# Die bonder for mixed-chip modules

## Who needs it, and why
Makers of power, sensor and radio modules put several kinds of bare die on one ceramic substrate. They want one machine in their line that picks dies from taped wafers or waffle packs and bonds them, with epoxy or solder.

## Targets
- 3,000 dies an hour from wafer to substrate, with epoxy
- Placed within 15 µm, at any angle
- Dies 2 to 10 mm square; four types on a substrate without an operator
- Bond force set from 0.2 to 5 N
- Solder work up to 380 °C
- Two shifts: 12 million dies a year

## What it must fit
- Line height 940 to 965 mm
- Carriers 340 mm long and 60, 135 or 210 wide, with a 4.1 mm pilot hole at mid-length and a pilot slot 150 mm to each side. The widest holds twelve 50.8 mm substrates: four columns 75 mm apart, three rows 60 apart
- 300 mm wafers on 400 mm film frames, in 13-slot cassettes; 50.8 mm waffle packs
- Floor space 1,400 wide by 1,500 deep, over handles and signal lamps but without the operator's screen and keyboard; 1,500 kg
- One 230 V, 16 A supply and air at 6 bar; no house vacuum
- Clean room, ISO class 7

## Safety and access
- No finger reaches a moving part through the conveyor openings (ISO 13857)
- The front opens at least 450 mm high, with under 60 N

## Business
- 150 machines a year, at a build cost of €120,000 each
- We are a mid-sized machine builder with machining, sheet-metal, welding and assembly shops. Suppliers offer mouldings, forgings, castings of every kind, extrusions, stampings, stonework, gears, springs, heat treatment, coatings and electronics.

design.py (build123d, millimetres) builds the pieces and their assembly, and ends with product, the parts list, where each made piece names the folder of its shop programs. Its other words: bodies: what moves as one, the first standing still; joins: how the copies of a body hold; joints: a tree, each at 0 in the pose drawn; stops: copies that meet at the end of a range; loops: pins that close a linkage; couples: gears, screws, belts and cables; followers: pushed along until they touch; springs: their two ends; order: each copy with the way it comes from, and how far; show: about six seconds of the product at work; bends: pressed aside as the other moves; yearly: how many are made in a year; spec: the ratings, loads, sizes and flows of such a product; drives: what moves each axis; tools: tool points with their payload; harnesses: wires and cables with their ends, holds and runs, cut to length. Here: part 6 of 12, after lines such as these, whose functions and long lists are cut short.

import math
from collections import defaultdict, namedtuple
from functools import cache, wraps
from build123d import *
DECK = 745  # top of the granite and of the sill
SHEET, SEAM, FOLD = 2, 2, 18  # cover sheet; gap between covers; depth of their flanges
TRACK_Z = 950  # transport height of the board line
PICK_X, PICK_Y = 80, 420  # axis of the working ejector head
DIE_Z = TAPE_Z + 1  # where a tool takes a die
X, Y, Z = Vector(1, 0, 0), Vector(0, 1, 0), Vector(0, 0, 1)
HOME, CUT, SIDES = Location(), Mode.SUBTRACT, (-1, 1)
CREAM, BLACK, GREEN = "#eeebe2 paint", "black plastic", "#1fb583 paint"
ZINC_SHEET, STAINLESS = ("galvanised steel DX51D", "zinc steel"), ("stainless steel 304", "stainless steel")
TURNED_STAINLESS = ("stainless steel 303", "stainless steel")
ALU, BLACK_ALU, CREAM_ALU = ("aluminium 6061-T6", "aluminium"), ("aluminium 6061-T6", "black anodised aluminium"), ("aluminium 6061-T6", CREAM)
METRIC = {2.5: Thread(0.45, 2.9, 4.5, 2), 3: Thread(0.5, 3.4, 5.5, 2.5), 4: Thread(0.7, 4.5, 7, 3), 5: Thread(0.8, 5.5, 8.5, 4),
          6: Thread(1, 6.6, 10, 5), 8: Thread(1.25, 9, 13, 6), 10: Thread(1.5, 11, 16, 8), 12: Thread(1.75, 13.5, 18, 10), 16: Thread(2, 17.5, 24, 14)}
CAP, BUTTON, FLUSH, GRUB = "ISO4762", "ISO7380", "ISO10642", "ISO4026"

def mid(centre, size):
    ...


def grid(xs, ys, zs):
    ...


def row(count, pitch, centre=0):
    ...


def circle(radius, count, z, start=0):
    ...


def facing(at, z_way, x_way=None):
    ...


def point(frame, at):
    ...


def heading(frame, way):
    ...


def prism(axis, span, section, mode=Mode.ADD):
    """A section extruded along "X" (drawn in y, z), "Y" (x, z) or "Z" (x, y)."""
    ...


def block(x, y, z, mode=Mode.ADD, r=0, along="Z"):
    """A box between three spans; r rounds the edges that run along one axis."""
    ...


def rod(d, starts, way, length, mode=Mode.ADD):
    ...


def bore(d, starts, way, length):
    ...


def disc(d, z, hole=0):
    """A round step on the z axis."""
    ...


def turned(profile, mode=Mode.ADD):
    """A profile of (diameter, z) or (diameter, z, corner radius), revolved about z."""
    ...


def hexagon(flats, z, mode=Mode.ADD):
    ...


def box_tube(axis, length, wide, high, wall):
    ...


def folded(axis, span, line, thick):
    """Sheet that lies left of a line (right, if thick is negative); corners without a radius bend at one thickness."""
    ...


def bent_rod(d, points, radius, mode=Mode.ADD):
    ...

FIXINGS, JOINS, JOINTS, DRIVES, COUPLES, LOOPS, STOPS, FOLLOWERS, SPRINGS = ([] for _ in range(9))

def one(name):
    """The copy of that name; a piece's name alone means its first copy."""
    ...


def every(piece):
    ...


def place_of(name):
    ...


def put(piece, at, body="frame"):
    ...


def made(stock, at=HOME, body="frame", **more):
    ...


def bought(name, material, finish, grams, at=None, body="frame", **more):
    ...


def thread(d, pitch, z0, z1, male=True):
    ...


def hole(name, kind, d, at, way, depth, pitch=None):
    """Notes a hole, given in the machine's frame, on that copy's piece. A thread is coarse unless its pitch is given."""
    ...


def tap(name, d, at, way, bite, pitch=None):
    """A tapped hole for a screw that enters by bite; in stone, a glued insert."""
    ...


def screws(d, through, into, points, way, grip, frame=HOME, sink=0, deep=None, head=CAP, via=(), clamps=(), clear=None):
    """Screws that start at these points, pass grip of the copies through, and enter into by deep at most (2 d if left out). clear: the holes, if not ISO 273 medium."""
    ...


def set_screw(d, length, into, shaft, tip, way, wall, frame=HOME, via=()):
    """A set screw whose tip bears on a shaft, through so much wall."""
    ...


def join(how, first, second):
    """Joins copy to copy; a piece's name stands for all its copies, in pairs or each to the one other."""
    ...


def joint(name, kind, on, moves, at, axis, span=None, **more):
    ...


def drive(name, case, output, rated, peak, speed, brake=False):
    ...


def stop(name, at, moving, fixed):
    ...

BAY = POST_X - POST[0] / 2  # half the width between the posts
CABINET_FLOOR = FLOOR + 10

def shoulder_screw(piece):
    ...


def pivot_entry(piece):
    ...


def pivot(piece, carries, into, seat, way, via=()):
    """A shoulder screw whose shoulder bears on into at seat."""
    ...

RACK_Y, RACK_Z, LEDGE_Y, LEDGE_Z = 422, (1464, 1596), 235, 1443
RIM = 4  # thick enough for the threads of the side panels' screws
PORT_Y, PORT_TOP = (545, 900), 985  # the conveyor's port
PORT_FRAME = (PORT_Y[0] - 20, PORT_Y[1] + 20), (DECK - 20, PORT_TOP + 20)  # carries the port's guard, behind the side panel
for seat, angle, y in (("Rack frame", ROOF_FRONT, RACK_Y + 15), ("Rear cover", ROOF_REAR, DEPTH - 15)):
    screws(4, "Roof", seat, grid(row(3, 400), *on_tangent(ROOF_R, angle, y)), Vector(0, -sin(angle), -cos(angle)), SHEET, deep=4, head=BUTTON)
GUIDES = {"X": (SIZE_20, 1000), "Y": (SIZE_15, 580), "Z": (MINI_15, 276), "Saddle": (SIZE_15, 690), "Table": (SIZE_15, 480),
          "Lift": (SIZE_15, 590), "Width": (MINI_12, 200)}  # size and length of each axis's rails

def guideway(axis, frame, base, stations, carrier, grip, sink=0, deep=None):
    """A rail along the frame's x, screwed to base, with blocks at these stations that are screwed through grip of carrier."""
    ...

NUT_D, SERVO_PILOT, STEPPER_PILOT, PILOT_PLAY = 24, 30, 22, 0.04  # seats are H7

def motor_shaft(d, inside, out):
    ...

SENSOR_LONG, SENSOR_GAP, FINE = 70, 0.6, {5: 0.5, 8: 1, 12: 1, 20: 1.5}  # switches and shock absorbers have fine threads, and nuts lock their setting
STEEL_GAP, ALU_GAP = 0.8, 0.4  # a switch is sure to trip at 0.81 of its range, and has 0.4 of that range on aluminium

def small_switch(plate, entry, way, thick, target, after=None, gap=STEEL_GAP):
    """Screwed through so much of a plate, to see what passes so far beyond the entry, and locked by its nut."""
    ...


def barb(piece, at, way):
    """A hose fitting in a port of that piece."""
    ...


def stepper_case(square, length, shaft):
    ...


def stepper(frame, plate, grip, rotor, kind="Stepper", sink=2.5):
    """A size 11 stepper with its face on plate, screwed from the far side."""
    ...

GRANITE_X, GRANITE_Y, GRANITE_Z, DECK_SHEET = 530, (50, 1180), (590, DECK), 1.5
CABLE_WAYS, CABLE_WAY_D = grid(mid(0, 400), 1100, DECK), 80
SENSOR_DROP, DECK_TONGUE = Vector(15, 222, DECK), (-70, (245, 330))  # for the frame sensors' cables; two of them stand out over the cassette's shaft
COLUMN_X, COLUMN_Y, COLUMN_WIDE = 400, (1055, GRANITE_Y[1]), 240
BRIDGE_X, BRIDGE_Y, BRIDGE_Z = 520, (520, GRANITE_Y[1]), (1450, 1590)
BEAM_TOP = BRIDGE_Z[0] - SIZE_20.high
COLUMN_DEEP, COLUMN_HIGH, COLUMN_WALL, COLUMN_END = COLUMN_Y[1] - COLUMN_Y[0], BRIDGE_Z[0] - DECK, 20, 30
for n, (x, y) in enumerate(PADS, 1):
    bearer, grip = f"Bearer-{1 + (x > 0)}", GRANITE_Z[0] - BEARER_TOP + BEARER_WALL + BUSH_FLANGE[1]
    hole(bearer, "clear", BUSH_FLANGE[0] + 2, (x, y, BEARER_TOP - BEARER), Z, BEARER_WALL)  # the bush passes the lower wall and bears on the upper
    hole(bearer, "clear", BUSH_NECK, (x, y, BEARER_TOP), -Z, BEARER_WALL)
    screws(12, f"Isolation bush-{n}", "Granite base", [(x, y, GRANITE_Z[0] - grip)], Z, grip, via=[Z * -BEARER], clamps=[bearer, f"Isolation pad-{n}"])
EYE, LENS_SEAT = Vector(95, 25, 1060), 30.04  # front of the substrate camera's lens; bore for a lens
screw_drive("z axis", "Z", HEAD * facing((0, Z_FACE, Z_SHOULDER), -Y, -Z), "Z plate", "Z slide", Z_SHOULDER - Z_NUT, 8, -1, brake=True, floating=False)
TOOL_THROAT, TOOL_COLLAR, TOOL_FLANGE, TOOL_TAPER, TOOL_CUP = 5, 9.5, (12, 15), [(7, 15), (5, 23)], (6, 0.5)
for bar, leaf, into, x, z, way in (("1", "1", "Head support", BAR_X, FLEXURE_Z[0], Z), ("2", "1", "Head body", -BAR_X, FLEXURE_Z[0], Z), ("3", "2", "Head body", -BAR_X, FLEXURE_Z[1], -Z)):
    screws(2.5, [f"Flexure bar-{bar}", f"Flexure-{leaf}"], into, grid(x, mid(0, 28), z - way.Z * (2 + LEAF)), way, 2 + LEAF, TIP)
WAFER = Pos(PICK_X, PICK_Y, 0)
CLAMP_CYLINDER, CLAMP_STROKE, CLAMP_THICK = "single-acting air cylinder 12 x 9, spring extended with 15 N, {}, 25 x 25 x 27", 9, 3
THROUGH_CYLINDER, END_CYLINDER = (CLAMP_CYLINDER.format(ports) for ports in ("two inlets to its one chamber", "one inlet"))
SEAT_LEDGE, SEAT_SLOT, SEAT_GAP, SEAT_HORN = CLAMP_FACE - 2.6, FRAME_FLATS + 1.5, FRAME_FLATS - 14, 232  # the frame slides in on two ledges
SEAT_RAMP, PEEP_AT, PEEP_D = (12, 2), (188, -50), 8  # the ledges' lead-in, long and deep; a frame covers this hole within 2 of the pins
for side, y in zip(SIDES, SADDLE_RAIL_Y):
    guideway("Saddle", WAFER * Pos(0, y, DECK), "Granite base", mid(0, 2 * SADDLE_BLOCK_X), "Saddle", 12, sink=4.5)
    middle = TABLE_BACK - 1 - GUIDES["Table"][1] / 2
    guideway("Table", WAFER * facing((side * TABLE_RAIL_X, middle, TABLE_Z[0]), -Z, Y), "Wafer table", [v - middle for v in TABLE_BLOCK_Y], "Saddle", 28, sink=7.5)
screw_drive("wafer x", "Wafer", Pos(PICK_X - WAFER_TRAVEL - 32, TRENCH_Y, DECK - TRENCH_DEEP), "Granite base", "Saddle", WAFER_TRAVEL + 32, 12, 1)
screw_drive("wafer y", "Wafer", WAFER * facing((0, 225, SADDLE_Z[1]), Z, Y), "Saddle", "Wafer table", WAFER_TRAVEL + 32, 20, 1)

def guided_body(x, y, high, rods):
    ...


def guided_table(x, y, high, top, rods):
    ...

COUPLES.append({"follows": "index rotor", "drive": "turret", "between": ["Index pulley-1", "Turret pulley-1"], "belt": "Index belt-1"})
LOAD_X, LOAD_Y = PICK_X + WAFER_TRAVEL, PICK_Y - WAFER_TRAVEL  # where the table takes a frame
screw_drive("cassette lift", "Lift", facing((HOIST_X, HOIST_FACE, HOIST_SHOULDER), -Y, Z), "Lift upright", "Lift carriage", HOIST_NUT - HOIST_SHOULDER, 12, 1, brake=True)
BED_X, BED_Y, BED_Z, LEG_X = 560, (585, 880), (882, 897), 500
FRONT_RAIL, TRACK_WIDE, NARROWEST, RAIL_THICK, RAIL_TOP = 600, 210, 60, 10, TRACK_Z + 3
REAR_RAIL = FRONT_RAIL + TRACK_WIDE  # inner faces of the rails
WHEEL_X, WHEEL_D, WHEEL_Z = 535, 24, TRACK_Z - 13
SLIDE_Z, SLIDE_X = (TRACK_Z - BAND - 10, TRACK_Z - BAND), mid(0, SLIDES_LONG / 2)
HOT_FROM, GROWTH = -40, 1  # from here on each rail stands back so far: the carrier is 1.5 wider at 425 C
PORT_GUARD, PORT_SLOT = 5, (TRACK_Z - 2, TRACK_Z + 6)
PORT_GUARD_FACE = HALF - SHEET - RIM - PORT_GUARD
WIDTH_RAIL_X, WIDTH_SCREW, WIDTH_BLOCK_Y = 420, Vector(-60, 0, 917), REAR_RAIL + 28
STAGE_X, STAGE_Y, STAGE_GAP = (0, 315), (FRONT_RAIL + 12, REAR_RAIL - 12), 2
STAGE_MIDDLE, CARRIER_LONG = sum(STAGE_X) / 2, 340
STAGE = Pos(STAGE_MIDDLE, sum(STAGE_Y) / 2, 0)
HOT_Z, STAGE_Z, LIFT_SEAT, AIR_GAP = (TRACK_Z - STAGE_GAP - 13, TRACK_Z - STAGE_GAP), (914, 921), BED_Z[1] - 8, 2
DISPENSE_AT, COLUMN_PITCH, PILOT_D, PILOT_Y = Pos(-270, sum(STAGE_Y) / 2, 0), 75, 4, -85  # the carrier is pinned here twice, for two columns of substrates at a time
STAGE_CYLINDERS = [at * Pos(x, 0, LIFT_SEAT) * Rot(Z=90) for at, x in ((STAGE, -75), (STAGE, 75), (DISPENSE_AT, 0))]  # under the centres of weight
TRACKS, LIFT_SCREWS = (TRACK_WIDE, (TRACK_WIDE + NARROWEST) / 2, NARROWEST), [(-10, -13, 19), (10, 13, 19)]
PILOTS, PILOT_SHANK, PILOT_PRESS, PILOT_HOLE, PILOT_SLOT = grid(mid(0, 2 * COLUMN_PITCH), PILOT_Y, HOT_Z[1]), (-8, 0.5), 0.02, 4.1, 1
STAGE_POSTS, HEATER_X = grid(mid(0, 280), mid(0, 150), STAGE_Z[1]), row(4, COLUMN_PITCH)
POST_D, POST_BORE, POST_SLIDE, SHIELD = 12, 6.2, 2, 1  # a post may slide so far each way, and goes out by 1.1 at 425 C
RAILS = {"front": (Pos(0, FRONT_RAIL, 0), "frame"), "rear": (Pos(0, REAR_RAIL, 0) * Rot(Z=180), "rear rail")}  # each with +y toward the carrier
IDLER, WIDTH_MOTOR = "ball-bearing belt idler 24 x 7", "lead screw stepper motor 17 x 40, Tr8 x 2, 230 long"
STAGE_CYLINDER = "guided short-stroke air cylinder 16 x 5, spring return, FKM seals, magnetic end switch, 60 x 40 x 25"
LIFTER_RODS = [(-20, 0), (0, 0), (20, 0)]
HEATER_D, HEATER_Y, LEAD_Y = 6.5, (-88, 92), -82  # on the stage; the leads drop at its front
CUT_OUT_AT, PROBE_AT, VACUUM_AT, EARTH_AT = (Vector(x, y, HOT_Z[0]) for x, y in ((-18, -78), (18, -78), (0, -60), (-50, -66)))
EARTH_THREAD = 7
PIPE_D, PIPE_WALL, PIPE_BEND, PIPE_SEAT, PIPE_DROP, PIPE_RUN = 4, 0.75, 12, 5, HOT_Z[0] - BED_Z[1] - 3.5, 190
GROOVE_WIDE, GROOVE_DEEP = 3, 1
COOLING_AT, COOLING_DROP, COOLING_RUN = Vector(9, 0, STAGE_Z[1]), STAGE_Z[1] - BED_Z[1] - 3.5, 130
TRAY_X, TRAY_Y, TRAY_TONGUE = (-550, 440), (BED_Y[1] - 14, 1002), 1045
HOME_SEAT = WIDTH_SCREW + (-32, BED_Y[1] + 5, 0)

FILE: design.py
@bought(WIDTH_MOTOR, "brass", "brass", 14, facing(WIDTH_SCREW + Y * (REAR_RAIL + RAIL_THICK), -Y, X), "rear rail")
def make_width_nut():
    with BuildPart() as p:
        turned([(8.1, -3.5), (22, -3.5), (22, 0), (10.2, 0), (10.2, 11.5), (8.1, 11.5)])
    return p.part


@bought("substrate carrier 340 x 210 with 12 ceramic substrates", "stainless steel", "#b9a56b paint", 1200, STAGE * Pos(0, 0, TRACK_Z), "carrier", prop=True)
def make_substrate_carrier():
    with BuildPart() as p:
        block(CARRIER_LONG, TRACK_WIDE - 0.4, (0, 2), r=5)
        with Locations(*grid(row(4, COLUMN_PITCH), row(3, 60), 2.3)):
            Box(50.8, 50.8, 0.6)
        bore(PILOT_HOLE, (0, PILOT_Y, 0), Z, 2)  # one pilot always enters this hole, the other a slot: the pitch may be 0.5 off
        with BuildSketch() as slots, Locations(*[(side * 2 * COLUMN_PITCH, PILOT_Y) for side in SIDES]):
            SlotCenterToCenter(PILOT_SLOT, PILOT_HOLE)
        prism("Z", (0, 2), slots.sketch, CUT)
    return p.part


@bought(END_CYLINDER, "stainless steel", "chrome", 9)
def make_stopper_rod():
    return motor_shaft(6, 20, 19)


@bought("laser reflex sensor 12 x 20 x 31 with background suppression, class 1, with lead, PNP, 24 V, range 150", "PBT", BLACK, 14, grid([-380, 375], FRONT_RAIL + 30, BED_Z[1]))
def make_carrier_sensor():
    with BuildPart() as p:
        block(42, 12, (0, 3), r=2)
        block(20, 12, (3, 31), r=1.5)
        bore(6, grid(mid(0, 9), 0, 31), -Z, 1)
    return p.part


# Three more watch the film frames. The first looks up past the cassette's mouth, and lift and table wait until it sees no frame; the second sees the frame
# at the seat's pins; the third lies on its side and finds the cassette, and which slots hold a frame, as the lift passes it
TRACK_SENSORS = every("Carrier sensor")
FRAME_SENSORS = GAP_SENSOR, SEAT_SENSOR, SLOT_SENSOR = [put("Carrier sensor", Pos(0, LOAD_Y, DECK + DECK_SHEET) * facing(*place)) for place in (
    ((DECK_TONGUE[0] + 6, 0, 0), Z, -Y), ((LOAD_X + PEEP_AT[0], PEEP_AT[1], 0), Z, Y), ((DECK_TONGUE[0] + 39, 44, 6), -X, -Y))]


@bought(STAGE_CYLINDER, "aluminium", "aluminium", 110, STAGE_CYLINDERS)
def make_stage_cylinder():
    return guided_body(60, 40, 19, LIFTER_RODS)


@bought(STAGE_CYLINDER, "steel", "chrome", 120, STAGE_CYLINDERS, ["stage", "stage", "dispensing table"])
def make_stage_ram():
    return guided_table(60, 40, 19, STAGE_Z[0] - LIFT_SEAT, LIFTER_RODS)


def lead_notches(z):
    """Room for what hangs from the hot plate."""
    block(120, (-110, -52), z, CUT, r=6)
    for x in HEATER_X[::3]:
        block(mid(x, 13), (-110, LEAD_Y + 16), z, CUT, r=6)


@made(STAINLESS, STAGE, "stage")
def make_stage_plate():
    """The hot plate's bolts slide in four slots that point at its centre. Its ear stops the rear rail before the belt can reach the hot plate."""
    with BuildPart() as p:
        block(STAGE_X[1] - STAGE_X[0], STAGE_Y[1] - STAGE_Y[0], STAGE_Z, r=5)
        lead_notches(STAGE_Z)
        block((-145, -120), (80, REAR_RAIL - 3 - STAGE.position.Y), STAGE_Z, r=3)
        with BuildSketch() as slots, Locations(*[Pos(x, y) * Rot(Z=math.degrees(math.atan2(y, x))) for x, y, _ in STAGE_POSTS]):
            SlotCenterToCenter(2 * POST_SLIDE, POST_BORE)
        prism("Z", STAGE_Z, slots.sketch, CUT)
    return p.part


@bought("steatite spacer 12 x 6.2 x 14, faces ground", "steatite", "white plastic", 3.2, [STAGE * Pos(*q) for q in STAGE_POSTS], "stage")
def make_stage_post():
    with BuildPart() as p:
        disc(POST_D, (0, HOT_Z[0] - STAGE_Z[1]), hole=POST_BORE)
    return p.part


@pivot_entry("Stage bolt")
def make_stage_bolt():
    return shoulder_screw("Stage bolt")


@bought("stack of five disc springs 12.5 x 6.2 x 0.35, 4.3 free, 45 N at 4", "stainless spring steel 301", "stainless steel", 1.3, [STAGE * Pos(x, y, STAGE_Z[0]) for x, y, _ in STAGE_POSTS], "stage")
def make_stage_spring():
    """Holds the hot plate down on its post, and lets both slide"""
    with BuildPart() as p:
        turned([(POST_BORE, 0), *[(12.5 - 3 * (k % 2), -0.8 * k) for k in range(6)], (POST_BORE, -4)])
    return p.part


@made(("stainless steel 304", "chrome"), STAGE, "stage")
def make_heat_shield():
    """Polished, it turns back the hot plate's radiation; the cooling air flows under it"""
    end, top = (STAGE_X[1] - STAGE_X[0]) / 2, STAGE_Z[1] + AIR_GAP
    with BuildPart() as p:
        folded("Y", STAGE_Y[1] - STAGE_Y[0], [(-end, STAGE_Z[0] + 2), (-end, top), (end, top), (end, STAGE_Z[0] + 2)], SHIELD)
        lead_notches((top, top + SHIELD))
        bore(POST_D + 2 * POST_SLIDE + 0.5, STAGE_POSTS, Z, HOT_Z[0] - STAGE_Z[1])
    return p.part


@made(ALU, DISPENSE_AT, "dispensing table")
def make_dispensing_table():
    with BuildPart() as p:
        block(2 * COLUMN_PITCH + 16, STAGE_Y[1] - STAGE_Y[0], (HOT_Z[1] - 8, HOT_Z[1]), r=5)
        block(40, 60, (STAGE_Z[0], HOT_Z[1]), r=5)
        bore(PILOT_D, PILOTS, -Z, -PILOT_SHANK[0])
    return p.part


def pilot_profile(over):
    return [(0, PILOT_SHANK[0]), *[(PILOT_D + over, z) for z in PILOT_SHANK], (PILOT_D - 1.6, 1.6), (0, 1.6)]


@made(TURNED_STAINLESS, [DISPENSE_AT * Pos(*q) for q in PILOTS], "dispensing table")
def make_pilot_pin():
    """Its cone draws a carrier in that stands up to 0.8 off"""
    with BuildPart() as p:
        turned(pilot_profile(PILOT_PRESS))
    return p.part


@made(("copper", "nickel"), STAGE, "stage")
def make_hot_plate():
    """Copper C15715, which fine alumina keeps hard at 425 C"""
    deep = STAGE_Y[1] - STAGE_Y[0]
    with BuildPart() as p:
        block(STAGE_X[1] - STAGE_X[0], deep, HOT_Z, r=5)
        bore(HEATER_D, grid(HEATER_X, deep / 2, sum(HOT_Z) / 2), -Y, deep)
        for x in HEATER_X:
            block(mid(x, 8), (-deep, LEAD_Y + 6), (HOT_Z[0], sum(HOT_Z) / 2), CUT, r=3.5)
        for x, y in [(260, mid(y, GROOVE_WIDE)) for y in row(3, 60)] + [(GROOVE_WIDE, 120)]:
            block(x, y, (HOT_Z[1] - GROOVE_DEEP, HOT_Z[1]), CUT, r=1.4)  # vacuum grooves
        bore(PIPE_D - 2 * PIPE_WALL, VACUUM_AT, Z, HOT_Z[1] - HOT_Z[0])
        bore(PIPE_D + 0.1, VACUUM_AT, Z, PIPE_SEAT)
    return p.part


@bought("cartridge heater 6.5 x 180, 230 V 350 W, glass-insulated leads at a right angle", "stainless steel", "stainless steel", 31, [STAGE * facing((x, 0, sum(HOT_Z) / 2), Y, X) for x in HEATER_X], "stage")
def make_stage_heater():
    return motor_shaft(HEATER_D - 0.04, -HEATER_Y[0], HEATER_Y[1])


def stage_pipe(top, drop, run):
    with BuildPart() as p:
        for d, mode in ((PIPE_D, Mode.ADD), (PIPE_D - 2 * PIPE_WALL, CUT)):
            bent_rod(d, [(0, 0, top), (0, 0, -drop), (0, run, -drop)], PIPE_BEND, mode)
    return p.part


@made(STAINLESS, STAGE * Pos(VACUUM_AT), "stage")
def make_vacuum_pipe():
    """Long enough to be cool where the hose takes over"""
    return stage_pipe(PIPE_SEAT, PIPE_DROP, PIPE_RUN)


@made(STAINLESS, STAGE * Pos(COOLING_AT), "stage")
def make_cooling_pipe():
    """Blows 60 l/min between stage plate and heat shield"""
    return stage_pipe(0, COOLING_DROP, COOLING_RUN)


@bought("ceramic thermal cut-out, opens at 460 C, 250 V 10 A, stud M4", "steatite", "white plastic", 7, STAGE * Pos(CUT_OUT_AT), "stage", threads=[thread(4, 0.7, 0, 6)])
def make_thermal_cutout():
    with BuildPart() as p:
        turned([(0, 6), (4, 6), (4, 0), (16, 0), (16, -11, 1), (0, -11)])
    return p.part


@bought("screw-in thermocouple type K, M4, 600 C", "stainless steel", "stainless steel", 2.4, STAGE * Pos(PROBE_AT), "stage", threads=[thread(4, 0.7, 0, 6)])
def make_thermocouple():
    with BuildPart() as p:
        disc(4, (-9, 6))
        hexagon(7, (-4, 0))
    return p.part


@made(STAINLESS, (0, 0, BED_Z[1]))
def make_conveyor_tray():
    """Carries the conveyor's cables and hoses from the two ways through the granite"""
    with BuildPart() as p:
        block(TRAY_X, TRAY_Y, (0, SHEET), r=6)
        for x, _, _ in CABLE_WAYS:
            block(mid(x, CABLE_WAY_D), (TRAY_Y[0] + 20, TRAY_TONGUE), (0, SHEET), r=6)
        block((WIDTH_SCREW.X - 45, WIDTH_SCREW.X + 26), (BED_Y[0], BED_Y[1] + 48), (0, SHEET), CUT, r=3)
    return p.part


@bought("earthing bolt M5 with toothed collar, washer and nut", "stainless steel 304", "stainless steel", 6, [(-4, BED_Y[1] - 7, BED_Z[1] + SHEET), STAGE * facing(EARTH_AT, -Z)], ["frame", "stage"],
        threads=[thread(5, METRIC[5].pitch, 0, -EARTH_THREAD)])
def make_earth_bolt():
    """One bonds tray and bed, the other the hot plate, whose own bolts slide"""
    with BuildPart() as p:
        disc(5, (-EARTH_THREAD, 12))
        disc(10, (0, 3))
        hexagon(8, (4.2, 8.2))
    return p.part


@bought("plug-in distribution block, 12 ways with bridges, 400 V 16 A", "PA6", "white plastic", 80, (35, 945, BED_Z[1] + SHEET))
def make_heater_block():
    with BuildPart() as p:
        block(120, 20, (0, 4), r=3)
        block(96, 20, (4, 20))
        bore(4.5, grid(row(12, 8), mid(0, 10), 20), -Z, 4)
    return p.part


@made(("PC ESD", "clear"), grid([s * (PORT_GUARD_FACE + PORT_GUARD / 2) for s in SIDES], 0, 0))
def make_port_guard():
    """Shuts the port but for a slot of 8, which stops a finger short of the belt's nip, 26 behind it (ISO 13857 asks 20)"""
    with BuildPart() as p:
        block(PORT_GUARD, *PORT_FRAME, r=8, along="X")
        block(PORT_GUARD, (FRONT_RAIL - 5, REAR_RAIL + 5), PORT_SLOT, CUT, r=3, along="X")
    return p.part


for n, side in enumerate(SIDES, 1):
    screws(3, f"Port guard-{n}", f"Arch rim-{n}", grid(side * PORT_GUARD_FACE, row(4, 110, sum(PORT_Y) / 2), [DECK - 10, PORT_TOP + 10]), X * side, PORT_GUARD, deep=RIM - 1)
for leg in every("Conveyor leg"):
    screws(8, leg, "Granite base", grid(0, mid(0, 244), 20), -Z, 20, place_of(leg))
    screws(6, "Conveyor bed", leg, grid(0, mid(0, 110), BED_Z[1] - DECK), -Z, 15, place_of(leg), sink=6.5)
screws(4, "Conveyor bed", "Front rail", grid(row(5, 190), FRONT_RAIL - RAIL_THICK / 2, BED_Z[0]), Z, 15, sink=4.5, deep=10)
BELT_MOTORS = {}
for n, (side, (at, body)) in enumerate(RAILS.items(), 1):
    rail, pulley, idler = f"{side.capitalize()} rail", f"{side} pulley", f"{side} idler"
    screws(4, f"Guide strip-{n}", rail, grid(row(6, 196), -(RAIL_THICK + GROWTH) / 2, RAIL_TOP + 3), -Z, 3, at, head=BUTTON)
    for slide in every("Belt slide")[2 * n - 2:2 * n]:
        screws(3, slide, rail, grid(mid(0, 60), 6, sum(SLIDE_Z) / 2), -Y, 6, place_of(slide), sink=3.2)
    screws(4, [], f"Idler hub-{n}", [(WHEEL_X, -RAIL_THICK, WHEEL_Z)], Y, RAIL_THICK, at, deep=6, clamps=[one(rail)])
    BELT_MOTORS[side] = stepper(at * facing((-WHEEL_X, -RAIL_THICK, WHEEL_Z), Y, X), rail, RAIL_THICK, pulley, "Belt motor", 2.5 + GROWTH)
    set_screw(3, 3, f"Belt pulley-{n}", BELT_MOTORS[side][1], (-WHEEL_X, 8.4, WHEEL_Z + 2.5), -Z, 10.5, at)
    joint(pulley, "hinge", body, pulley, point(at, (-WHEEL_X, 0, WHEEL_Z)), Y)
    joint(idler, "hinge", body, idler, point(at, (WHEEL_X, 0, WHEEL_Z)), Y)
    COUPLES.append({"follows": idler, "drive": pulley, "between": [f"Idler wheel-{n}", f"Belt pulley-{n}"], "belt": f"Conveyor belt-{n}"})
    drive(pulley, *BELT_MOTORS[side], 0.18, 0.27, 1400)
for foot in every("Rail foot"):
    middle = BED_Y[1] - 20 - GUIDES["Width"][1] / 2
    guideway("Width", facing((place_of(foot).position.X, middle, BED_Z[1]), Z, Y), "Conveyor bed", [WIDTH_BLOCK_Y - middle], foot, 12, sink=3.5)
    screws(4, "Rear rail", foot, grid(mid(0, 38), -RAIL_THICK, 6), Y, RAIL_THICK, place_of(foot), sink=4.5)
screws(4, "Width motor plate", "Conveyor bed", grid(mid(WIDTH_SCREW.X, 30), BED_Y[1] + 5, BED_Z[0] + 7), -Y, 5)
screws(3, "Width motor plate", "Width motor case", grid(mid(0, 31), mid(0, 31), 5), -Z, 5, place_of("Width motor case"), deep=4.5)
screws(3, "Width nut", "Rear rail", circle(8, 2, -3.5), Z, 3.5, place_of("Width nut"))
for n, (at, cylinder, ram) in enumerate(zip(STAGE_CYLINDERS, every("Stage cylinder"), every("Stage ram")), 1):
    above = ["Stage plate", "Heat shield", "Hot plate"] if n < 3 else ["Dispensing table"]
    grip, top = (STAGE_Z[1] if n < 3 else HOT_Z[1]) - STAGE_Z[0], HOT_Z[1] - LIFT_SEAT
    for name in screws(4, above[0], ram, circle(17, 2, STAGE_Z[0] + grip - LIFT_SEAT, 125), -Z, grip, at, sink=14 * (n == 3), deep=5) * (n < 3):
        hole("Heat shield", "clear", 8, place_of(name).position, Z, HOT_Z[0] - STAGE_Z[1])
    screws(4, cylinder, "Conveyor bed", LIFT_SCREWS, -Z, 19, at, sink=4.5, deep=6, via=[Z * 40])
    for x, y, z in LIFT_SCREWS:
        for name in (ram, *above):
            hole(name, "clear", 7.5, point(at, (x, y, top)), -Z, top - z)
        for track in TRACKS[1:]:
            tap("Conveyor bed", 4, point(at, (x + (track - TRACK_WIDE) / 2, y, 0)), -Z, 5.5)
for *through, base, deep in (*[(sensor, "Conveyor bed", 7) for sensor in TRACK_SENSORS], (GAP_SENSOR, "Deck sheet", 3), (SEAT_SENSOR, "Deck sheet", "Granite base", 6)):
    screws(4, through, base, grid(mid(0, 31), 0, 3), -Z, 3 + DECK_SHEET * (len(through) - 1), place_of(through[0]), deep=deep, head=BUTTON)
screws(3, SLOT_SENSOR, "Deck sheet", grid(mid(0, 13), 6, 22), -Y, 12, place_of(SLOT_SENSOR), deep=4)
for post, spring, (x, y, _) in zip(every("Stage post"), every("Stage spring"), STAGE_POSTS):
    pivot("Stage bolt", [spring, "Stage plate", post], "Hot plate", point(STAGE, (x, y, HOT_Z[0])), Z)
for heater, x in zip(every("Stage heater"), HEATER_X):
    set_screw(3, 3, "Hot plate", heater, (x, 0, (sum(HOT_Z) - HEATER_D) / 2 + 0.02), Z, (HOT_Z[1] - HOT_Z[0] - HEATER_D) / 2 + 0.02, STAGE)
for at in (CUT_OUT_AT, PROBE_AT):
    tap("Hot plate", 4, point(STAGE, at), Z, 6)
tap("Hot plate", 5, point(STAGE, EARTH_AT), Z, EARTH_THREAD)
join("braze", "Vacuum pipe", "Hot plate")
join("weld", "Heat shield", "Stage plate")
join("weld", "Cooling pipe", "Stage plate")
hole("Stage plate", "clear", PIPE_D + 0.1, point(STAGE, COOLING_AT), -Z, STAGE_Z[1] - STAGE_Z[0])
join("press", "Pilot pin", "Dispensing table")
screws(4, "Conveyor tray", "Conveyor bed", grid([-490, -160, 410], BED_Y[1] - 7, BED_Z[1] + SHEET), -Z, SHEET, head=BUTTON)
hole("Conveyor tray", "clear", METRIC[5].clear, place_of("Earth bolt").position, -Z, SHEET)
tap("Conveyor bed", 5, place_of("Earth bolt").position - Z * SHEET, -Z, EARTH_THREAD - SHEET)
screws(3, "Heater block", "Conveyor tray", grid(mid(0, 108), 0, 4), -Z, 4, place_of("Heater block"), deep=4)
WIDTH_HOME = one("Home switch")
tap("Width motor plate", 8, HOME_SEAT, -Y, 5, FINE[8])
STOPPER_AT = Pos(STAGE_MIDDLE + CARRIER_LONG / 2 + 3, FRONT_RAIL + 30, BED_Z[1] + 27)  # its rod rises in front of the carrier
STOPPER = [put("End cylinder", STOPPER_AT), put("Stopper rod", STOPPER_AT, "stopper")]
screws(3, STOPPER[0], "Conveyor bed", circle(11, 2, 0, 135), -Z, 27, STOPPER_AT, sink=3)
joint("width", "slide", "frame", "rear rail", (0, WIDTH_BLOCK_Y, BED_Z[1]), Y, (NARROWEST - TRACK_WIDE, 0))  # the change parts drawn are those of the widest track
joint("width screw", "hinge", "frame", "width screw", WIDTH_SCREW + Y * BED_Y[1], Y)
joint("stage", "slide", "frame", "stage", point(STAGE, Z * STAGE_Z[0]), Z, (0, STAGE_GAP))  # it goes on by 3 and takes the carrier along
joint("dispensing table", "slide", "frame", "dispensing table", point(DISPENSE_AT, Z * STAGE_Z[0]), Z, (0, STAGE_GAP))  # it goes on by 1 and presses the carrier against the guide strips
joint("carrier", "slide", "frame", "carrier", point(STAGE, Z * TRACK_Z), X, mid(-STAGE_MIDDLE, 2 * BED_X), comes_out=True)
joint("stopper", "slide", "frame", "stopper", STOPPER_AT.position, Z, (0, CLAMP_STROKE))
COUPLES.append({"follows": "width screw", "drive": "width", "ratio": -180, "between": ["Width screw-1", "Width nut-1"], "unit": True})
drive("width", "Width motor case", "Width screw", 200, 300, 20)
drive("stopper", *STOPPER, 31, 34, 100)
drive("dispensing table", "Stage cylinder-3", "Stage ram-3", 100, 110, 20)
drive("stage", "Stage cylinder", "Stage ram", 200, 220, 20)  # both cylinders

# ================================================================ stations in front of the conveyor
SHELF_X, SHELF_Y, SHELF_Z = (-275, 340), (480, FRONT_RAIL - RAIL_THICK), (905, 915)
TOOL_PLACES, BANK_X, BANK_Y, BANK_TOP = row(7, 24), -178, 530, 940
NEST_X, NEST_Y, NEST_TOP, WAFFLE, WAFFLE_X = 263, 530, TRACK_Z + 4.5, 50.8, mid(0, 57)  # its dies lie level with the substrates
NEST_GALLERY, FLIP_STEPPER = 16, "hollow-shaft stepper motor 28 square with rotary vacuum port, 0.67 A, 0.06 N m"
FORCE_READER = (-57, 530, SHELF_Z[1])
FLIP_REACH, FLIP_Z, FLIP_LIFT = 60, 915, 3
FLIP_CYLINDER = "vacuum lifting cylinder 8 x 3, stud M5, with non-turning hollow rod and rubber tip"  # vacuum sends the rod out, and draws it back once a die shuts it
FLIP = Pos(PICK_X - FLIP_REACH, PICK_Y, FLIP_Z)
UP_EYE, UP_TOP = Vector(150, BANK_Y, SHELF_Z[1] + 18), SHELF_Z[1] + 36  # the upward camera's mirror, on the way from the wafer to the stage
TARGET_DOTS = mid(0, 16), mid(0, 12)  # at radius 10: the camera sees to 13, and a 10 mm die covers 7.1
WAFER_EYE = WAFER * Pos(0, 0, DIE_Z) * Rot(X=10) * Pos(0, 0, 380)  # the wafer camera looks past the head at the pick point
GRIP_X, GRIP_TRAVEL, GRIP_Z = 460, 520, SEAT_LEDGE + CLAMP_STROKE - 2  # on the raised seat, as in the cassette, a frame lies 2 over GRIP_Z, and the fixed jaw passes under it
GRIPPER = "gripper air cylinder 6 x 3 with one moving jaw, spring return, 12 N"


@made(ALU)
def make_station_shelf():
    with BuildPart() as p:
        prism("Z", SHELF_Z, [(SHELF_X[0], SHELF_Y[1]), (SHELF_X[0], SHELF_Y[0], 10), (SHELF_X[1], SHELF_Y[0], 10), (SHELF_X[1], SHELF_Y[1])])
        block(mid(FLIP.position.X, 16), mid(SHELF_Y[0], 70), SHELF_Z, CUT, r=7)  # for the flip unit's hose
    return p.part


@made(ALU, (BANK_X, BANK_Y, SHELF_Z[1]))
def make_tool_bank():
    with BuildPart() as p:
        block(174, (10, 28), (0, BANK_TOP - SHELF_Z[1]))
    return p.part


@made(STAINLESS, (BANK_X, BANK_Y, BANK_TOP))
def make_tool_fork():
    with BuildPart() as p:
        block(174, (-8, 28), (0, 2), r=2)
        for x in TOOL_PLACES:
            block(mid(x, 6.3), (-15, 3.15), (0, 2), CUT, r=3.1)
    return p.part

@made(BLACK_ALU, (NEST_X, NEST_Y, NEST_TOP))
def make_waffle_nest():  # waffle nest 50.8
    with BuildPart() as p:
        block(122, 64, (SHELF_Z[1] - NEST_TOP, 0), r=4)
        for x in WAFFLE_X:
            block(mid(x, WAFFLE + 0.5), WAFFLE + 0.5, (-2.5, 0), CUT)
            bore(4, grid(mid(x, WAFFLE - 1), mid(0, WAFFLE - 1), 0), -Z, 2.5)
            bore(3, (x, 0, 0), -Z, NEST_GALLERY + 1)
        bore(2.5, (61, 0, -NEST_GALLERY), -X, 61 + WAFFLE_X[1])  # vacuum holds the packs down
    return p.part


@bought("waffle pack 50.8, 25 pockets", "PC ESD", BLACK, 8, grid([NEST_X + x for x in WAFFLE_X], NEST_Y, NEST_TOP - 2.5), prop=True)
def make_waffle_pack():
    with BuildPart() as p:
        block(WAFFLE, WAFFLE, (0, 4))
        with Locations(*grid(row(5, 8.5), row(5, 8.5), 4)):
            Box(6, 6, 2, mode=CUT)
    return p.part


@bought("button load cell 50 N on a pedestal, 5 V", "stainless steel", "stainless steel", 120, FORCE_READER)
def make_force_reader():
    with BuildPart() as p:
        turned([(0, 0), (46, 0), (46, 5), (28, 5), (28, 32), (8, 32), (8, 35), (0, 35)])
    return p.part


@made(ALU, FLIP)
def make_flip_bracket():
    with BuildPart() as p:
        prism("Z", 32, [(17, 16), (17, 22), (-19, 22, 4.5), (-19, 92), (-31, 92), (-31, 22, 4.5), (-47, 22), (-47, 16)])
        block((-31, -19), (SHELF_Y[0] - PICK_Y, 92), (-16, SHELF_Z[1] - FLIP_Z), CUT)
        prism("Z", (-8, -4), [(17, -2), (17, 22), (7, 22), (7, 16), (12.5, 16, 4.5), (12.5, -2)])  # the arm lands on it, with the nozzle upright over the die
        prism("Z", (-8, -4), [(-47, -2), (-39, -2), (-39, 16, 4.5), (-33, 16), (-33, 22), (-47, 22)])  # and on this one while the bond tool takes the die
        bore(STEPPER_PILOT + 0.5, (0, 0, 0), Y, 16)
    return p.part


@bought(FLIP_STEPPER, "laminated steel", "black paint", 112)
def make_flip_motor_case():
    with BuildPart() as p:
        add(stepper_case(28, 32, 5))
        bore(2.5, (0, 0, 0), -Z, 32)
    return p.part


@bought(FLIP_STEPPER, "stainless steel 303", "ground steel", 3)
def make_flip_motor_shaft():
    with BuildPart() as p:
        disc(5, (-20, 20), hole=2.5)
    return p.part


@made(BLACK_ALU, FLIP, "flip arm")
def make_flip_arm():
    """The vacuum goes from the motor's shaft along the arm to the cylinder; a sealed set screw plugs the drilling."""
    with BuildPart() as p:
        block((-FLIP_REACH - 9, 0), 12, 8)
        rod(16, (0, -6, 0), Y, 12)
        fillet([edge for edge in p.edges().filter_by(Axis.Y) if -7.5 < edge.center().X < -6], 4.5)
        rod(16, (0, 6, 0), Y, 8)
        bore(5, (0, -2, 0), Y, 16)
        bore(2.5, (0, 0, 0), -X, FLIP_REACH + 9)
    return p.part


@bought(FLIP_CYLINDER, "aluminium", "aluminium", 6, FLIP * Pos(-FLIP_REACH, 0, 4), "flip arm", threads=[thread(5, METRIC[5].pitch, 0, -3)])
def make_flip_cylinder():
    with BuildPart() as p:
        turned([(2, -3), (5, -3), (5, 0), (11, 0), (11, 28), (4.05, 28), (4.05, 6), (2, 6)])
    return p.part


@bought(FLIP_CYLINDER, "stainless steel", "stainless steel", 3, FLIP * Pos(-FLIP_REACH, 0, 0), "flip nozzle")
def make_flip_nozzle():
    tip = FLIP_Z - DIE_Z - FLIP_LIFT
    with BuildPart() as p:
        turned([(1.5, 10), (4, 10), (4, tip - 5), (8, tip - 3), (8, tip), (6, tip), (1.5, tip - 1)])
    return p.part


@made(ALU, (UP_EYE.X, UP_EYE.Y, 0))
def make_up_camera_housing():
    with BuildPart() as p:
        block(58, (-70, 30), (SHELF_Z[1], UP_TOP), r=4)
        bore(LENS_SEAT, (0, -17, UP_EYE.Z), -Y, 53)
        block(34, (-23, 17), (UP_EYE.Z - 12.5, UP_TOP), CUT, r=5.5)
    return p.part


@bought("right-angle mirror prism 25", "glass", "chrome", 20, Pos(UP_EYE))
def make_mirror_prism():
    with BuildPart() as p:
        prism("X", 25, [(-12.5, -12.5), (12.5, -12.5), (12.5, 12.5)])
    return p.part


@bought("LED dome light 56 x 30, 24 V 5 W", "aluminium", "aluminium", 70, (UP_EYE.X, UP_EYE.Y, UP_TOP))
def make_dome_light():
    with BuildPart() as p:
        block(56, 56, (0, 4), r=4)
        disc(48, (4, 30))
        turned([(0, 0), (26, 0), (26, 8), (43, 30), (0, 30)], CUT)
    return p.part


@bought("glass calibration target 48 x 1.5, four etched chrome dots on 16 x 12", "glass", "clear", 7, (UP_EYE.X, UP_EYE.Y, UP_TOP + 30))
def make_calibration_target():
    """The upward camera's reference; a glass die on the tool carries it over to the head's camera."""
    with BuildPart() as p:
        disc(48, (0, 1.5))
        bore(1, grid(*TARGET_DOTS, 1.5), -Z, 0.1)
    return p.part


@made(BLACK_ALU, (PICK_X, 0, 0))
def make_wafer_camera_arm():
    low, high, back = BEAM_TOP + 3, LEDGE_Z - 2 * SHEET, BRIDGE_Y[0]
    leg = [tuple(point(WAFER_EYE, (0, y, z)))[1:] for y, z in ((26.5, 150), (26.5, 100), (14.5, 100), (14.5, 150))]
    with BuildPart() as p:
        prism("X", 40, [(back, 1530), (back, low), (leg[0][0], low, 6), *leg, (leg[-1][0], high, 6), (back - 16, high, 6), (back - 16, 1530)])
    return p.part


# A bought linear actuator runs along x; its carriage is at the origin, so far from each end of its travel.
ACTUATOR_HIGH, ACTUATOR_BODY, ACTUATOR_END = 26, 18, 34


def actuator_slot(wide, play):
    half = [(wide / 4 + play, 7 - play), (wide / 4 + play, 13 + play), (wide / 6 + play, 13 + play), (wide / 6 + play, ACTUATOR_BODY + 1)]
    return half + [(-u, v) for u, v in half[::-1]]


def actuator_body(wide, travel):
    start, end = travel[0] - ACTUATOR_END, travel[1] + ACTUATOR_END
    with BuildPart() as p:
        block((start, end), wide, (0, ACTUATOR_BODY))
        prism("X", (start + 11.5, end - 11.5), actuator_slot(wide, 0.05), CUT)
        block((end - 11, end), (wide / 2, wide / 2 + 29), (0, 25))  # belt case of the folded motor
        block((end - 75, end - 11), (wide / 2 + 3, wide / 2 + 28), (0, 25), r=3, along="X")
    return p.part


def actuator_carriage(wide):
    with BuildPart() as p:
        block(44, wide, (ACTUATOR_BODY + 0.5, ACTUATOR_HIGH))
        prism("X", 44, actuator_slot(wide, 0))
    return p.part


GRIP_AXIS = facing((GRIP_X, BED_Y[0], sum(BED_Z) / 2), -Y, X)
GRIP_ACTUATOR = f"belt actuator 26 wide, stroke {GRIP_TRAVEL}, with stepper motor 24 V and home switch, 40 N"
TROUGH_X, TROUGH_Y, TROUGH_Z = (-280, 530), SHELF_Y[0] + 2, BED_Z[0] - 7


@bought(GRIP_ACTUATOR, "aluminium", "aluminium", 850, GRIP_AXIS)
def make_gripper_actuator():
    return actuator_body(26, (-GRIP_TRAVEL, 0))


@bought(GRIP_ACTUATOR, "steel", "steel", 70, GRIP_AXIS, "gripper")
def make_gripper_carriage():
    return actuator_carriage(26)


@made(ALU, (GRIP_X, BED_Y[0] - ACTUATOR_HIGH, 0), "gripper")
def make_gripper_arm():
    tip = LOAD_Y - 12 - BED_Y[0] + ACTUATOR_HIGH
    with BuildPart() as p:
        prism("Z", BED_Z, [(-21, 0), (-21, -8), (-9, -8, 3.5), (-9, tip, 3), (9, tip, 3), (9, -8, 3.5), (21, -8), (21, 0)])
    return p.part


@made(STAINLESS)
def make_hose_trough():
    """The gripper's hose rolls in it, and it keeps dust from the wafer"""
    with BuildPart() as p:
        folded("X", TROUGH_X, [(TROUGH_Y, TROUGH_Z + 6.5), (TROUGH_Y, TROUGH_Z), (BED_Y[0], TROUGH_Z), (BED_Y[0] + 9, BED_Z[0] - 1), (BED_Y[0] + 22, BED_Z[0] - 1)], 1)
    return p.part


@bought(GRIPPER, "aluminium", "black anodised aluminium", 35, (GRIP_X, LOAD_Y, GRIP_Z), "gripper")
def make_gripper_case():
    with BuildPart() as p:
        block((-19, 15), 24, (0.2, BED_Z[0] - GRIP_Z))
        prism("Y", 24, [(-31, 0.2), (-19, 0.2), (-19, 1.8), (-28, 1.8), (-31, 0.6)])
        block((-19, -12), 12.1, (2.4, 13), CUT)
        block((-16, -12), 18.1, (2.4, 13), CUT)
    return p.part


@bought(GRIPPER, "steel", "steel", 8, (GRIP_X, LOAD_Y, GRIP_Z), "gripper jaw")
def make_gripper_jaw():
    with BuildPart() as p:
        block((-31, -12.05), 12, (5.5, 9))
        block((-15.95, -12.05), 18, (5.5, 13))
    return p.part


screws(4, "Front rail", "Station shelf", grid(row(5, 140, sum(SHELF_X) / 2), FRONT_RAIL, sum(SHELF_Z) / 2), -Y, RAIL_THICK, sink=4.5, deep=11)
screws(3, "Tool fork", "Tool bank", grid(mid(BANK_X, 120), BANK_Y + 19, BANK_TOP + 2), -Z, 2)
screws(4, "Station shelf", "Tool bank", grid(mid(BANK_X, 140), BANK_Y + 19, SHELF_Z[0]), Z, 10, sink=4.5)
BANK_TOOLS = [put("Bond tool" if x < 0 else "Fine tool", (BANK_X + x, BANK_Y, BANK_TOP + 2 - TOOL_FLANGE[0])) for x in TOOL_PLACES[:-1]]  # the seventh is in the head
for name in BANK_TOOLS:
    join("rests", name, "Tool fork")
screws(4, "Station shelf", "Waffle nest", grid(mid(NEST_X, 80), NEST_Y, SHELF_Z[0]), Z, 10, sink=4.5)
screws(3, "Force reader", "Station shelf", circle(18.5, 2, 5), -Z, 5, Pos(*FORCE_READER))
screws(4, "Flip bracket", "Station shelf", grid(-25, [68, 85], 16), -Z, 16 + FLIP_Z - SHELF_Z[1], FLIP, deep=9)
FLIP_MOTOR = stepper(FLIP * facing((0, 22, 0), -Y, X), "Flip bracket", 6, "flip arm", "Flip motor")
FLIP_HOME = small_switch("Flip bracket", point(FLIP, (-41, 22, 0)), -Y, 6, 16, gap=ALU_GAP)  # sees the arm
NEST_BARB = barb("Waffle nest", point(place_of("Waffle nest"), (61, 0, -NEST_GALLERY)), -X)
set_screw(3, 3, "Flip arm", FLIP_MOTOR[1], (0, 10, 2.5), -Z, 5.5, FLIP)
set_screw(3, 3, "Flip arm", "Flip arm", (-FLIP_REACH - 6, 0, 0), X, 3, FLIP)
for kind, d, depth in (("thread", 5, 4), ("core", 4.2, 5.5)):
    hole("Flip arm", kind, d, place_of("Flip cylinder").position, -Z, depth)
screws(4, "Station shelf", "Up camera housing", grid(mid(UP_EYE.X, 46), UP_EYE.Y - 8, SHELF_Z[0]), Z, 10, sink=4.5)
screws(3, "Dome light", "Up camera housing", circle(32, 2, 4, 45), -Z, 4, place_of("Dome light"))
WAFER_CAMERA, WAFER_LIGHT = put("Camera", WAFER_EYE), put("Ring light", WAFER_EYE * Pos(0, 0, -7))
screws(6, "Wafer camera arm", "Bridge", grid(PICK_X, BRIDGE_Y[0] - 16, [1472, 1518]), Y, 16, deep=19)
screws(3, "Wafer camera arm", WAFER_CAMERA, grid(0, 26.5, [110, 132]), -Y, 12, WAFER_EYE, deep=4)
UP_CAMERA = put("Camera", facing(UP_EYE - Y * 30, -Y, X))
set_screw(4, 8, "Up camera housing", UP_CAMERA, UP_EYE + (15, -55, 0), -X, 14)
screws(5, "Gripper actuator", "Conveyor bed", grid([6 - GRIP_TRAVEL - ACTUATOR_END, ACTUATOR_END - 6], 0, ACTUATOR_BODY), -Z, ACTUATOR_BODY, GRIP_AXIS, sink=5.5)
screws(3, "Hose trough", "Conveyor bed", grid(row(3, 330, sum(TROUGH_X) / 2), BED_Y[0] + 16, BED_Z[0] - 1), Z, 1, deep=5, head=BUTTON)
screws(3, "Gripper arm", "Gripper carriage", grid(mid(0, 32), 0, ACTUATOR_HIGH + 8), -Z, 8, GRIP_AXIS)
screws(3, "Gripper arm", "Gripper case", grid(GRIP_X, mid(LOAD_Y, 12), BED_Z[1]), -Z, 15, sink=3.5)
for how, first, second in (("rests", "Waffle pack", "Waffle nest"), ("glue", "Mirror prism", "Up camera housing"),
                           ("glue", "Calibration target", "Dome light")):
    join(how, first, second)
joint("flip", "hinge", "frame", "flip arm", FLIP.position, Y, (0, 180))
joint("flip lift", "slide", "flip arm", "flip nozzle", point(place_of("Flip cylinder"), Z * 20), Z, (0, FLIP_LIFT))
joint("gripper", "slide", "frame", "gripper", GRIP_AXIS.position, X, (-GRIP_TRAVEL, 0))
joint("gripper jaw", "slide", "gripper", "gripper jaw", (GRIP_X - 14, LOAD_Y, GRIP_Z + 8), Z, (-3, 0))
for angle in (0, 180):
    stop("flip", angle, "Flip arm", "Flip bracket")
drive("flip", *FLIP_MOTOR, 0.04, 0.06, 720)
drive("flip lift", "Flip cylinder", "Flip nozzle", 3, 3, 100)
drive("gripper", "Gripper actuator", "Gripper carriage", 40, 60, 400)
drive("gripper jaw", "Gripper case", "Gripper jaw", 12, 12, 20)

# ================================================================ dispenser
BOOM_X, BOOM_Y, BOOM_Z, BOOM = -420, (690, COLUMN_Y[0]), 1203, (160, 120, 8)  # the box beam that carries it
NEEDLE, NEEDLE_OFFSET = Vector(-325, 730, 995), 75  # the needle's tip as it stands, so far left of its slide
DISPENSE_X, DISPENSE_Y, DISPENSE_Z = (-10, 120), (-127, 63), (-43, 7)
BOOM_SIDE, DISPENSER_WIDE = BOOM_X + BOOM[0] / 2, 44
BOOM_INLET, BOOM_OUTLET, BOOM_LEADS = (BOOM_X, 1015), (-362, 835), 897  # cables pass its floor and its side
DISPENSER_X = NEEDLE.X + NEEDLE_OFFSET
DISPENSER_Z_AXIS = facing((DISPENSER_X, NEEDLE.Y + 48, 1167), -Y, Z)
DISPENSER_X_AXIS = facing((DISPENSER_X, NEEDLE.Y + 82, BOOM_Z), -Y, X)
DISPENSER_Y_AXIS = facing((BOOM_SIDE, NEEDLE.Y + 127, BOOM_Z), X, Y)
SYRINGE_SEAT, HOLDER_FOOT = (13, 34), 31  # the syringe's cone stands on an edge of this diameter and height
DISPENSER_ACTUATOR = "ball screw actuator 44 wide, stroke {}, with servo motor 30 W{}"


@made(("aluminium 6063-T6", "aluminium"), (BOOM_X, 0, BOOM_Z))
def make_dispenser_boom():
    with BuildPart() as p:
        box_tube("Y", (BOOM_Y[0] + SHEET, BOOM_Y[1] - 15), *BOOM)
        bore(20, [(x - BOOM_X, y, -BOOM[1] / 2) for x, y in (BOOM_INLET, BOOM_OUTLET)], Z, BOOM[2] + 1)
        bore(26, (BOOM[0] / 2, BOOM_LEADS, 35), -X, BOOM[2])
    return p.part


@made(ALU, (BOOM_X, BOOM_Y[1], BOOM_Z))
def make_boom_flange():
    with BuildPart() as p:
        block(BOOM[0] + 16, (-15, 0), BOOM[1] + 70, r=6, along="Y")
    return p.part


@made(ALU, (BOOM_X, BOOM_Y[0], BOOM_Z))
def make_boom_cover():
    with BuildPart() as p:
        block(BOOM[0], (0, SHEET), BOOM[1], r=4, along="Y")
        block(72, (0, SHEET), 72, CUT, r=3, along="Y")
    return p.part


@bought(DISPENSER_ACTUATOR.format(190, ""), "steel and aluminium", "black anodised aluminium", 1350, DISPENSER_Y_AXIS)
def make_dispenser_y_actuator():
    return actuator_body(DISPENSER_WIDE, DISPENSE_Y)


@bought(DISPENSER_ACTUATOR.format(190, ""), "steel", "steel", 150, DISPENSER_Y_AXIS, "dispenser y")
def make_dispenser_y_carriage():
    return actuator_carriage(DISPENSER_WIDE)


@bought(DISPENSER_ACTUATOR.format(130, ""), "steel and aluminium", "black anodised aluminium", 1050, DISPENSER_X_AXIS, "dispenser y")
def make_dispenser_x_actuator():
    return actuator_body(DISPENSER_WIDE, DISPENSE_X)


@bought(DISPENSER_ACTUATOR.format(130, ""), "steel", "steel", 150, DISPENSER_X_AXIS, "dispenser x")
def make_dispenser_x_carriage():
    return actuator_carriage(DISPENSER_WIDE)


@bought(DISPENSER_ACTUATOR.format(50, ", brake"), "steel and aluminium", "black anodised aluminium", 850, DISPENSER_Z_AXIS, "dispenser x")
def make_dispenser_z_actuator():
    return actuator_body(DISPENSER_WIDE, DISPENSE_Z)


@bought(DISPENSER_ACTUATOR.format(50, ", brake"), "steel", "steel", 150, DISPENSER_Z_AXIS, "dispenser z")
def make_dispenser_z_carriage():
    return actuator_carriage(DISPENSER_WIDE)


@made(ALU, (BOOM_SIDE + ACTUATOR_HIGH, DISPENSER_X_AXIS.position.Y, BOOM_Z), "dispenser y")
def make_dispenser_arm():
    with BuildPart() as p:
        prism("Z", DISPENSER_WIDE, [(0, 0), (220, 0), (220, 11.5), (10, 22, 5.5), (10, 67), (0, 67)])
    return p.part


@made(ALU, (DISPENSER_X, DISPENSER_Z_AXIS.position.Y, 0), "dispenser x")
def make_dispenser_plate():
    half = DISPENSER_WIDE / 2
    with BuildPart() as p:
        prism("Y", (0, 8), [(-half, 1089, 3), (half, 1089, 3), (half, BOOM_Z + 22, 3), (-half, BOOM_Z + 50, 3), (-50, BOOM_Z + 50, 3), (-50, BOOM_Z + 28, 3), (-half, BOOM_Z + 10, 6)])  # the ear holds the cables
    return p.part


@made(ALU, Pos(NEEDLE), "dispenser z")
def make_syringe_holder():
    with BuildPart() as p:
        left, right = mid(NEEDLE_OFFSET, DISPENSER_WIDE)
        prism("Y", (16, 22), [(-DISPENSER_WIDE / 2, HOLDER_FOOT), (right, HOLDER_FOOT), (right, 194), (left, 194), (left, 100, 20), (-DISPENSER_WIDE / 2, 70)])
        block(DISPENSER_WIDE, (-18, 16), (HOLDER_FOOT, 70))
        bore(19, Z * 70, -Z, 70 - SYRINGE_SEAT[1])
        bore(SYRINGE_SEAT[0], Z * 70, -Z, 70 - HOLDER_FOOT)
        block(3, (-18, 0), (HOLDER_FOOT, 70), CUT)
    return p.part


@bought("epoxy syringe 10 ml with needle and angled air adapter", "PP", "#e9e4d4 plastic", 35, Pos(NEEDLE), "dispenser z")
def make_syringe():
    with BuildPart() as p:
        turned([(0, 0), (0.8, 0), (0.8, 13), (5, 15), (7, 30), (19, 38), (19, 112), (26, 112), (26, 122), (8, 124), (8, 134), (0, 134)])
        rod(7, Z * 129, X, 14)
    return p.part


@bought("needle calibration sensor with two crossed light barriers, window 10, with lead, PNP, 24 V", "aluminium", "black anodised aluminium", 12, (DISPENSE_AT.position.X, FRONT_RAIL, RAIL_TOP + 3))
def make_needle_sensor():
    """Finds the tip in x, y and z after each change of syringe. It stands between two columns of sites, on the strip that sets the carrier's height"""
    with BuildPart() as p:
        block(20, (-RAIL_THICK - 8, 23), (0, 8), r=2)
        bore(10, Y * 14, Z, 8)
    return p.part


screws(3, ["Needle sensor", "Guide strip-1"], "Front rail", grid(mid(0, 12), -(RAIL_THICK + GROWTH) / 2, 8), -Z, 11, place_of("Needle sensor"))
screws(4, "Syringe holder", "Syringe holder", [(-DISPENSER_WIDE / 2, -13.5, 57.5)], X, DISPENSER_WIDE / 2 + 1.5, Pos(NEEDLE), sink=4.5, clamps=["Syringe-1"])
join("clamp", "Syringe holder", "Syringe")
join("weld", "Boom flange", "Dispenser boom")
for name in screws(8, "Boom flange", "Column-1", grid(mid(BOOM_X, 110), BOOM_Y[1] - 15, mid(BOOM_Z, BOOM[1] + 42)), Y, 15, deep=COLUMN_WALL):
    tap("Column-1", 8, place_of(name).position + Y * 15, Y, COLUMN_WALL + 2)  # right through the wall
screws(4, "Boom cover", "Dispenser boom", grid(mid(BOOM_X, BOOM[0] - BOOM[2]), BOOM_Y[0], mid(BOOM_Z, 84)), Y, SHEET, head=BUTTON)
for letter, at, travel, seat, load, grip, on in (("y", DISPENSER_Y_AXIS, DISPENSE_Y, "Dispenser boom", "Dispenser arm", 10, "frame"),
                                                 ("x", DISPENSER_X_AXIS, DISPENSE_X, "Dispenser arm", "Dispenser plate", 8, "dispenser y"),
                                                 ("z", DISPENSER_Z_AXIS, DISPENSE_Z, "Dispenser plate", "Syringe holder", 6, "dispenser x")):
    case, carriage, name = f"Dispenser {letter} actuator", f"Dispenser {letter} carriage", f"dispenser {letter}"
    screws(4, case, seat, grid([travel[0] - ACTUATOR_END + 6, travel[1] + ACTUATOR_END - 6], mid(0, 30), ACTUATOR_BODY), -Z, ACTUATOR_BODY, at, sink=4.5)
    screws(3, load, carriage, grid(mid(0, 26), mid(0, 32), ACTUATOR_HIGH + grip), -Z, grip, at, sink=3.2 * (letter != "y"))
    joint(name, "slide", on, name, at.position, heading(at, X), travel)
    drive(name, case, carriage, 100, 280, 200, brake=letter == "z")

# ================================================================ work lamp
LAMP_FOOT, LAMP_HEAD, LAMP_KNEE, LAMP_RIBS = Vector(-230, 320, LEDGE_Z - SHEET), Vector(240, 290, 1235), Z * -85, 24


@bought("gooseneck LED work lamp, 24 V 5 W, neck 560", "steel", BLACK, 650, Pos(LAMP_FOOT))
def make_work_lamp():
    end = LAMP_HEAD - LAMP_FOOT
    with BuildPart() as head:
        turned([(0, 14), (26, 14, 3), (26, -18), (54, -26), (64, -75), (56, -75), (56, -69), (0, -69)])
        with Locations(Z * -44), PolarLocations(30, LAMP_RIBS):
            Box(11, 3, 44, mode=CUT)
    with BuildPart() as p:
        disc(50, (-18, 0))
        bent_rod(14, [(0, 0, -17), tuple(LAMP_KNEE), tuple(end)], 60)
        rod(17, end, LAMP_KNEE - end, 60)
        add(head.part.moved(Pos(end)))
    return p.part


screws(4, "Ledge", "Work lamp", circle(17, 2, SHEET), -Z, SHEET, Pos(LAMP_FOOT), head=BUTTON)

# ================================================================ electrics and air
GEAR_Y, GEAR_Z, GEAR_FLANGE = 930, (CABINET_FLOOR + 2, 560), 40
GEAR = Pos(0, GEAR_Y, 0) * Rot(Z=180)  # the electrical plate faces the rear; its units stand toward -y
SERVO_DRIVES, DRIVE_Z, DRIVE_DEEP, DRIVE_HIGH, DIN_Z = 5, 462, 160, 140, 235
DIN_HIGH, DIN_LONG = 7.5, 700  # top-hat rail 35 x 7.5
DUCT_Z, DUCT_LONG, DUCT_WIDE, DUCT_DEEP = {"Upper duct": 335, "Lower duct": 140}, 840, 40, 80
RISER_X, RISER_Z = (DUCT_LONG - DUCT_WIDE) / 2, (DUCT_Z["Lower duct"] + DUCT_WIDE / 2, DUCT_Z["Upper duct"] - DUCT_WIDE / 2)
DUCT_GAPS = defaultdict(list)  # where fingers are broken out: by duct and wall, the place along it and the width
MOUSE_X = 445  # floor cables pass the plate here
AIR = Pos(BAY - 20, 690, 0) * Rot(Z=-90)  # the air plate faces inward
PUMP_FOOT, PUMP_FEET = 25, (mid(0, 190), mid(0, 116))
COMPUTER_AT, PUMP_AT = (230, 300, CABINET_FLOOR), (-250, 720, CABINET_FLOOR + PUMP_FOOT)
BOARD_AT, BOARD, BOARD_THICK, BOARD_CORNER = GEAR * facing((290, -10, DRIVE_Z), -Y, X), (280, 150), 2, 3
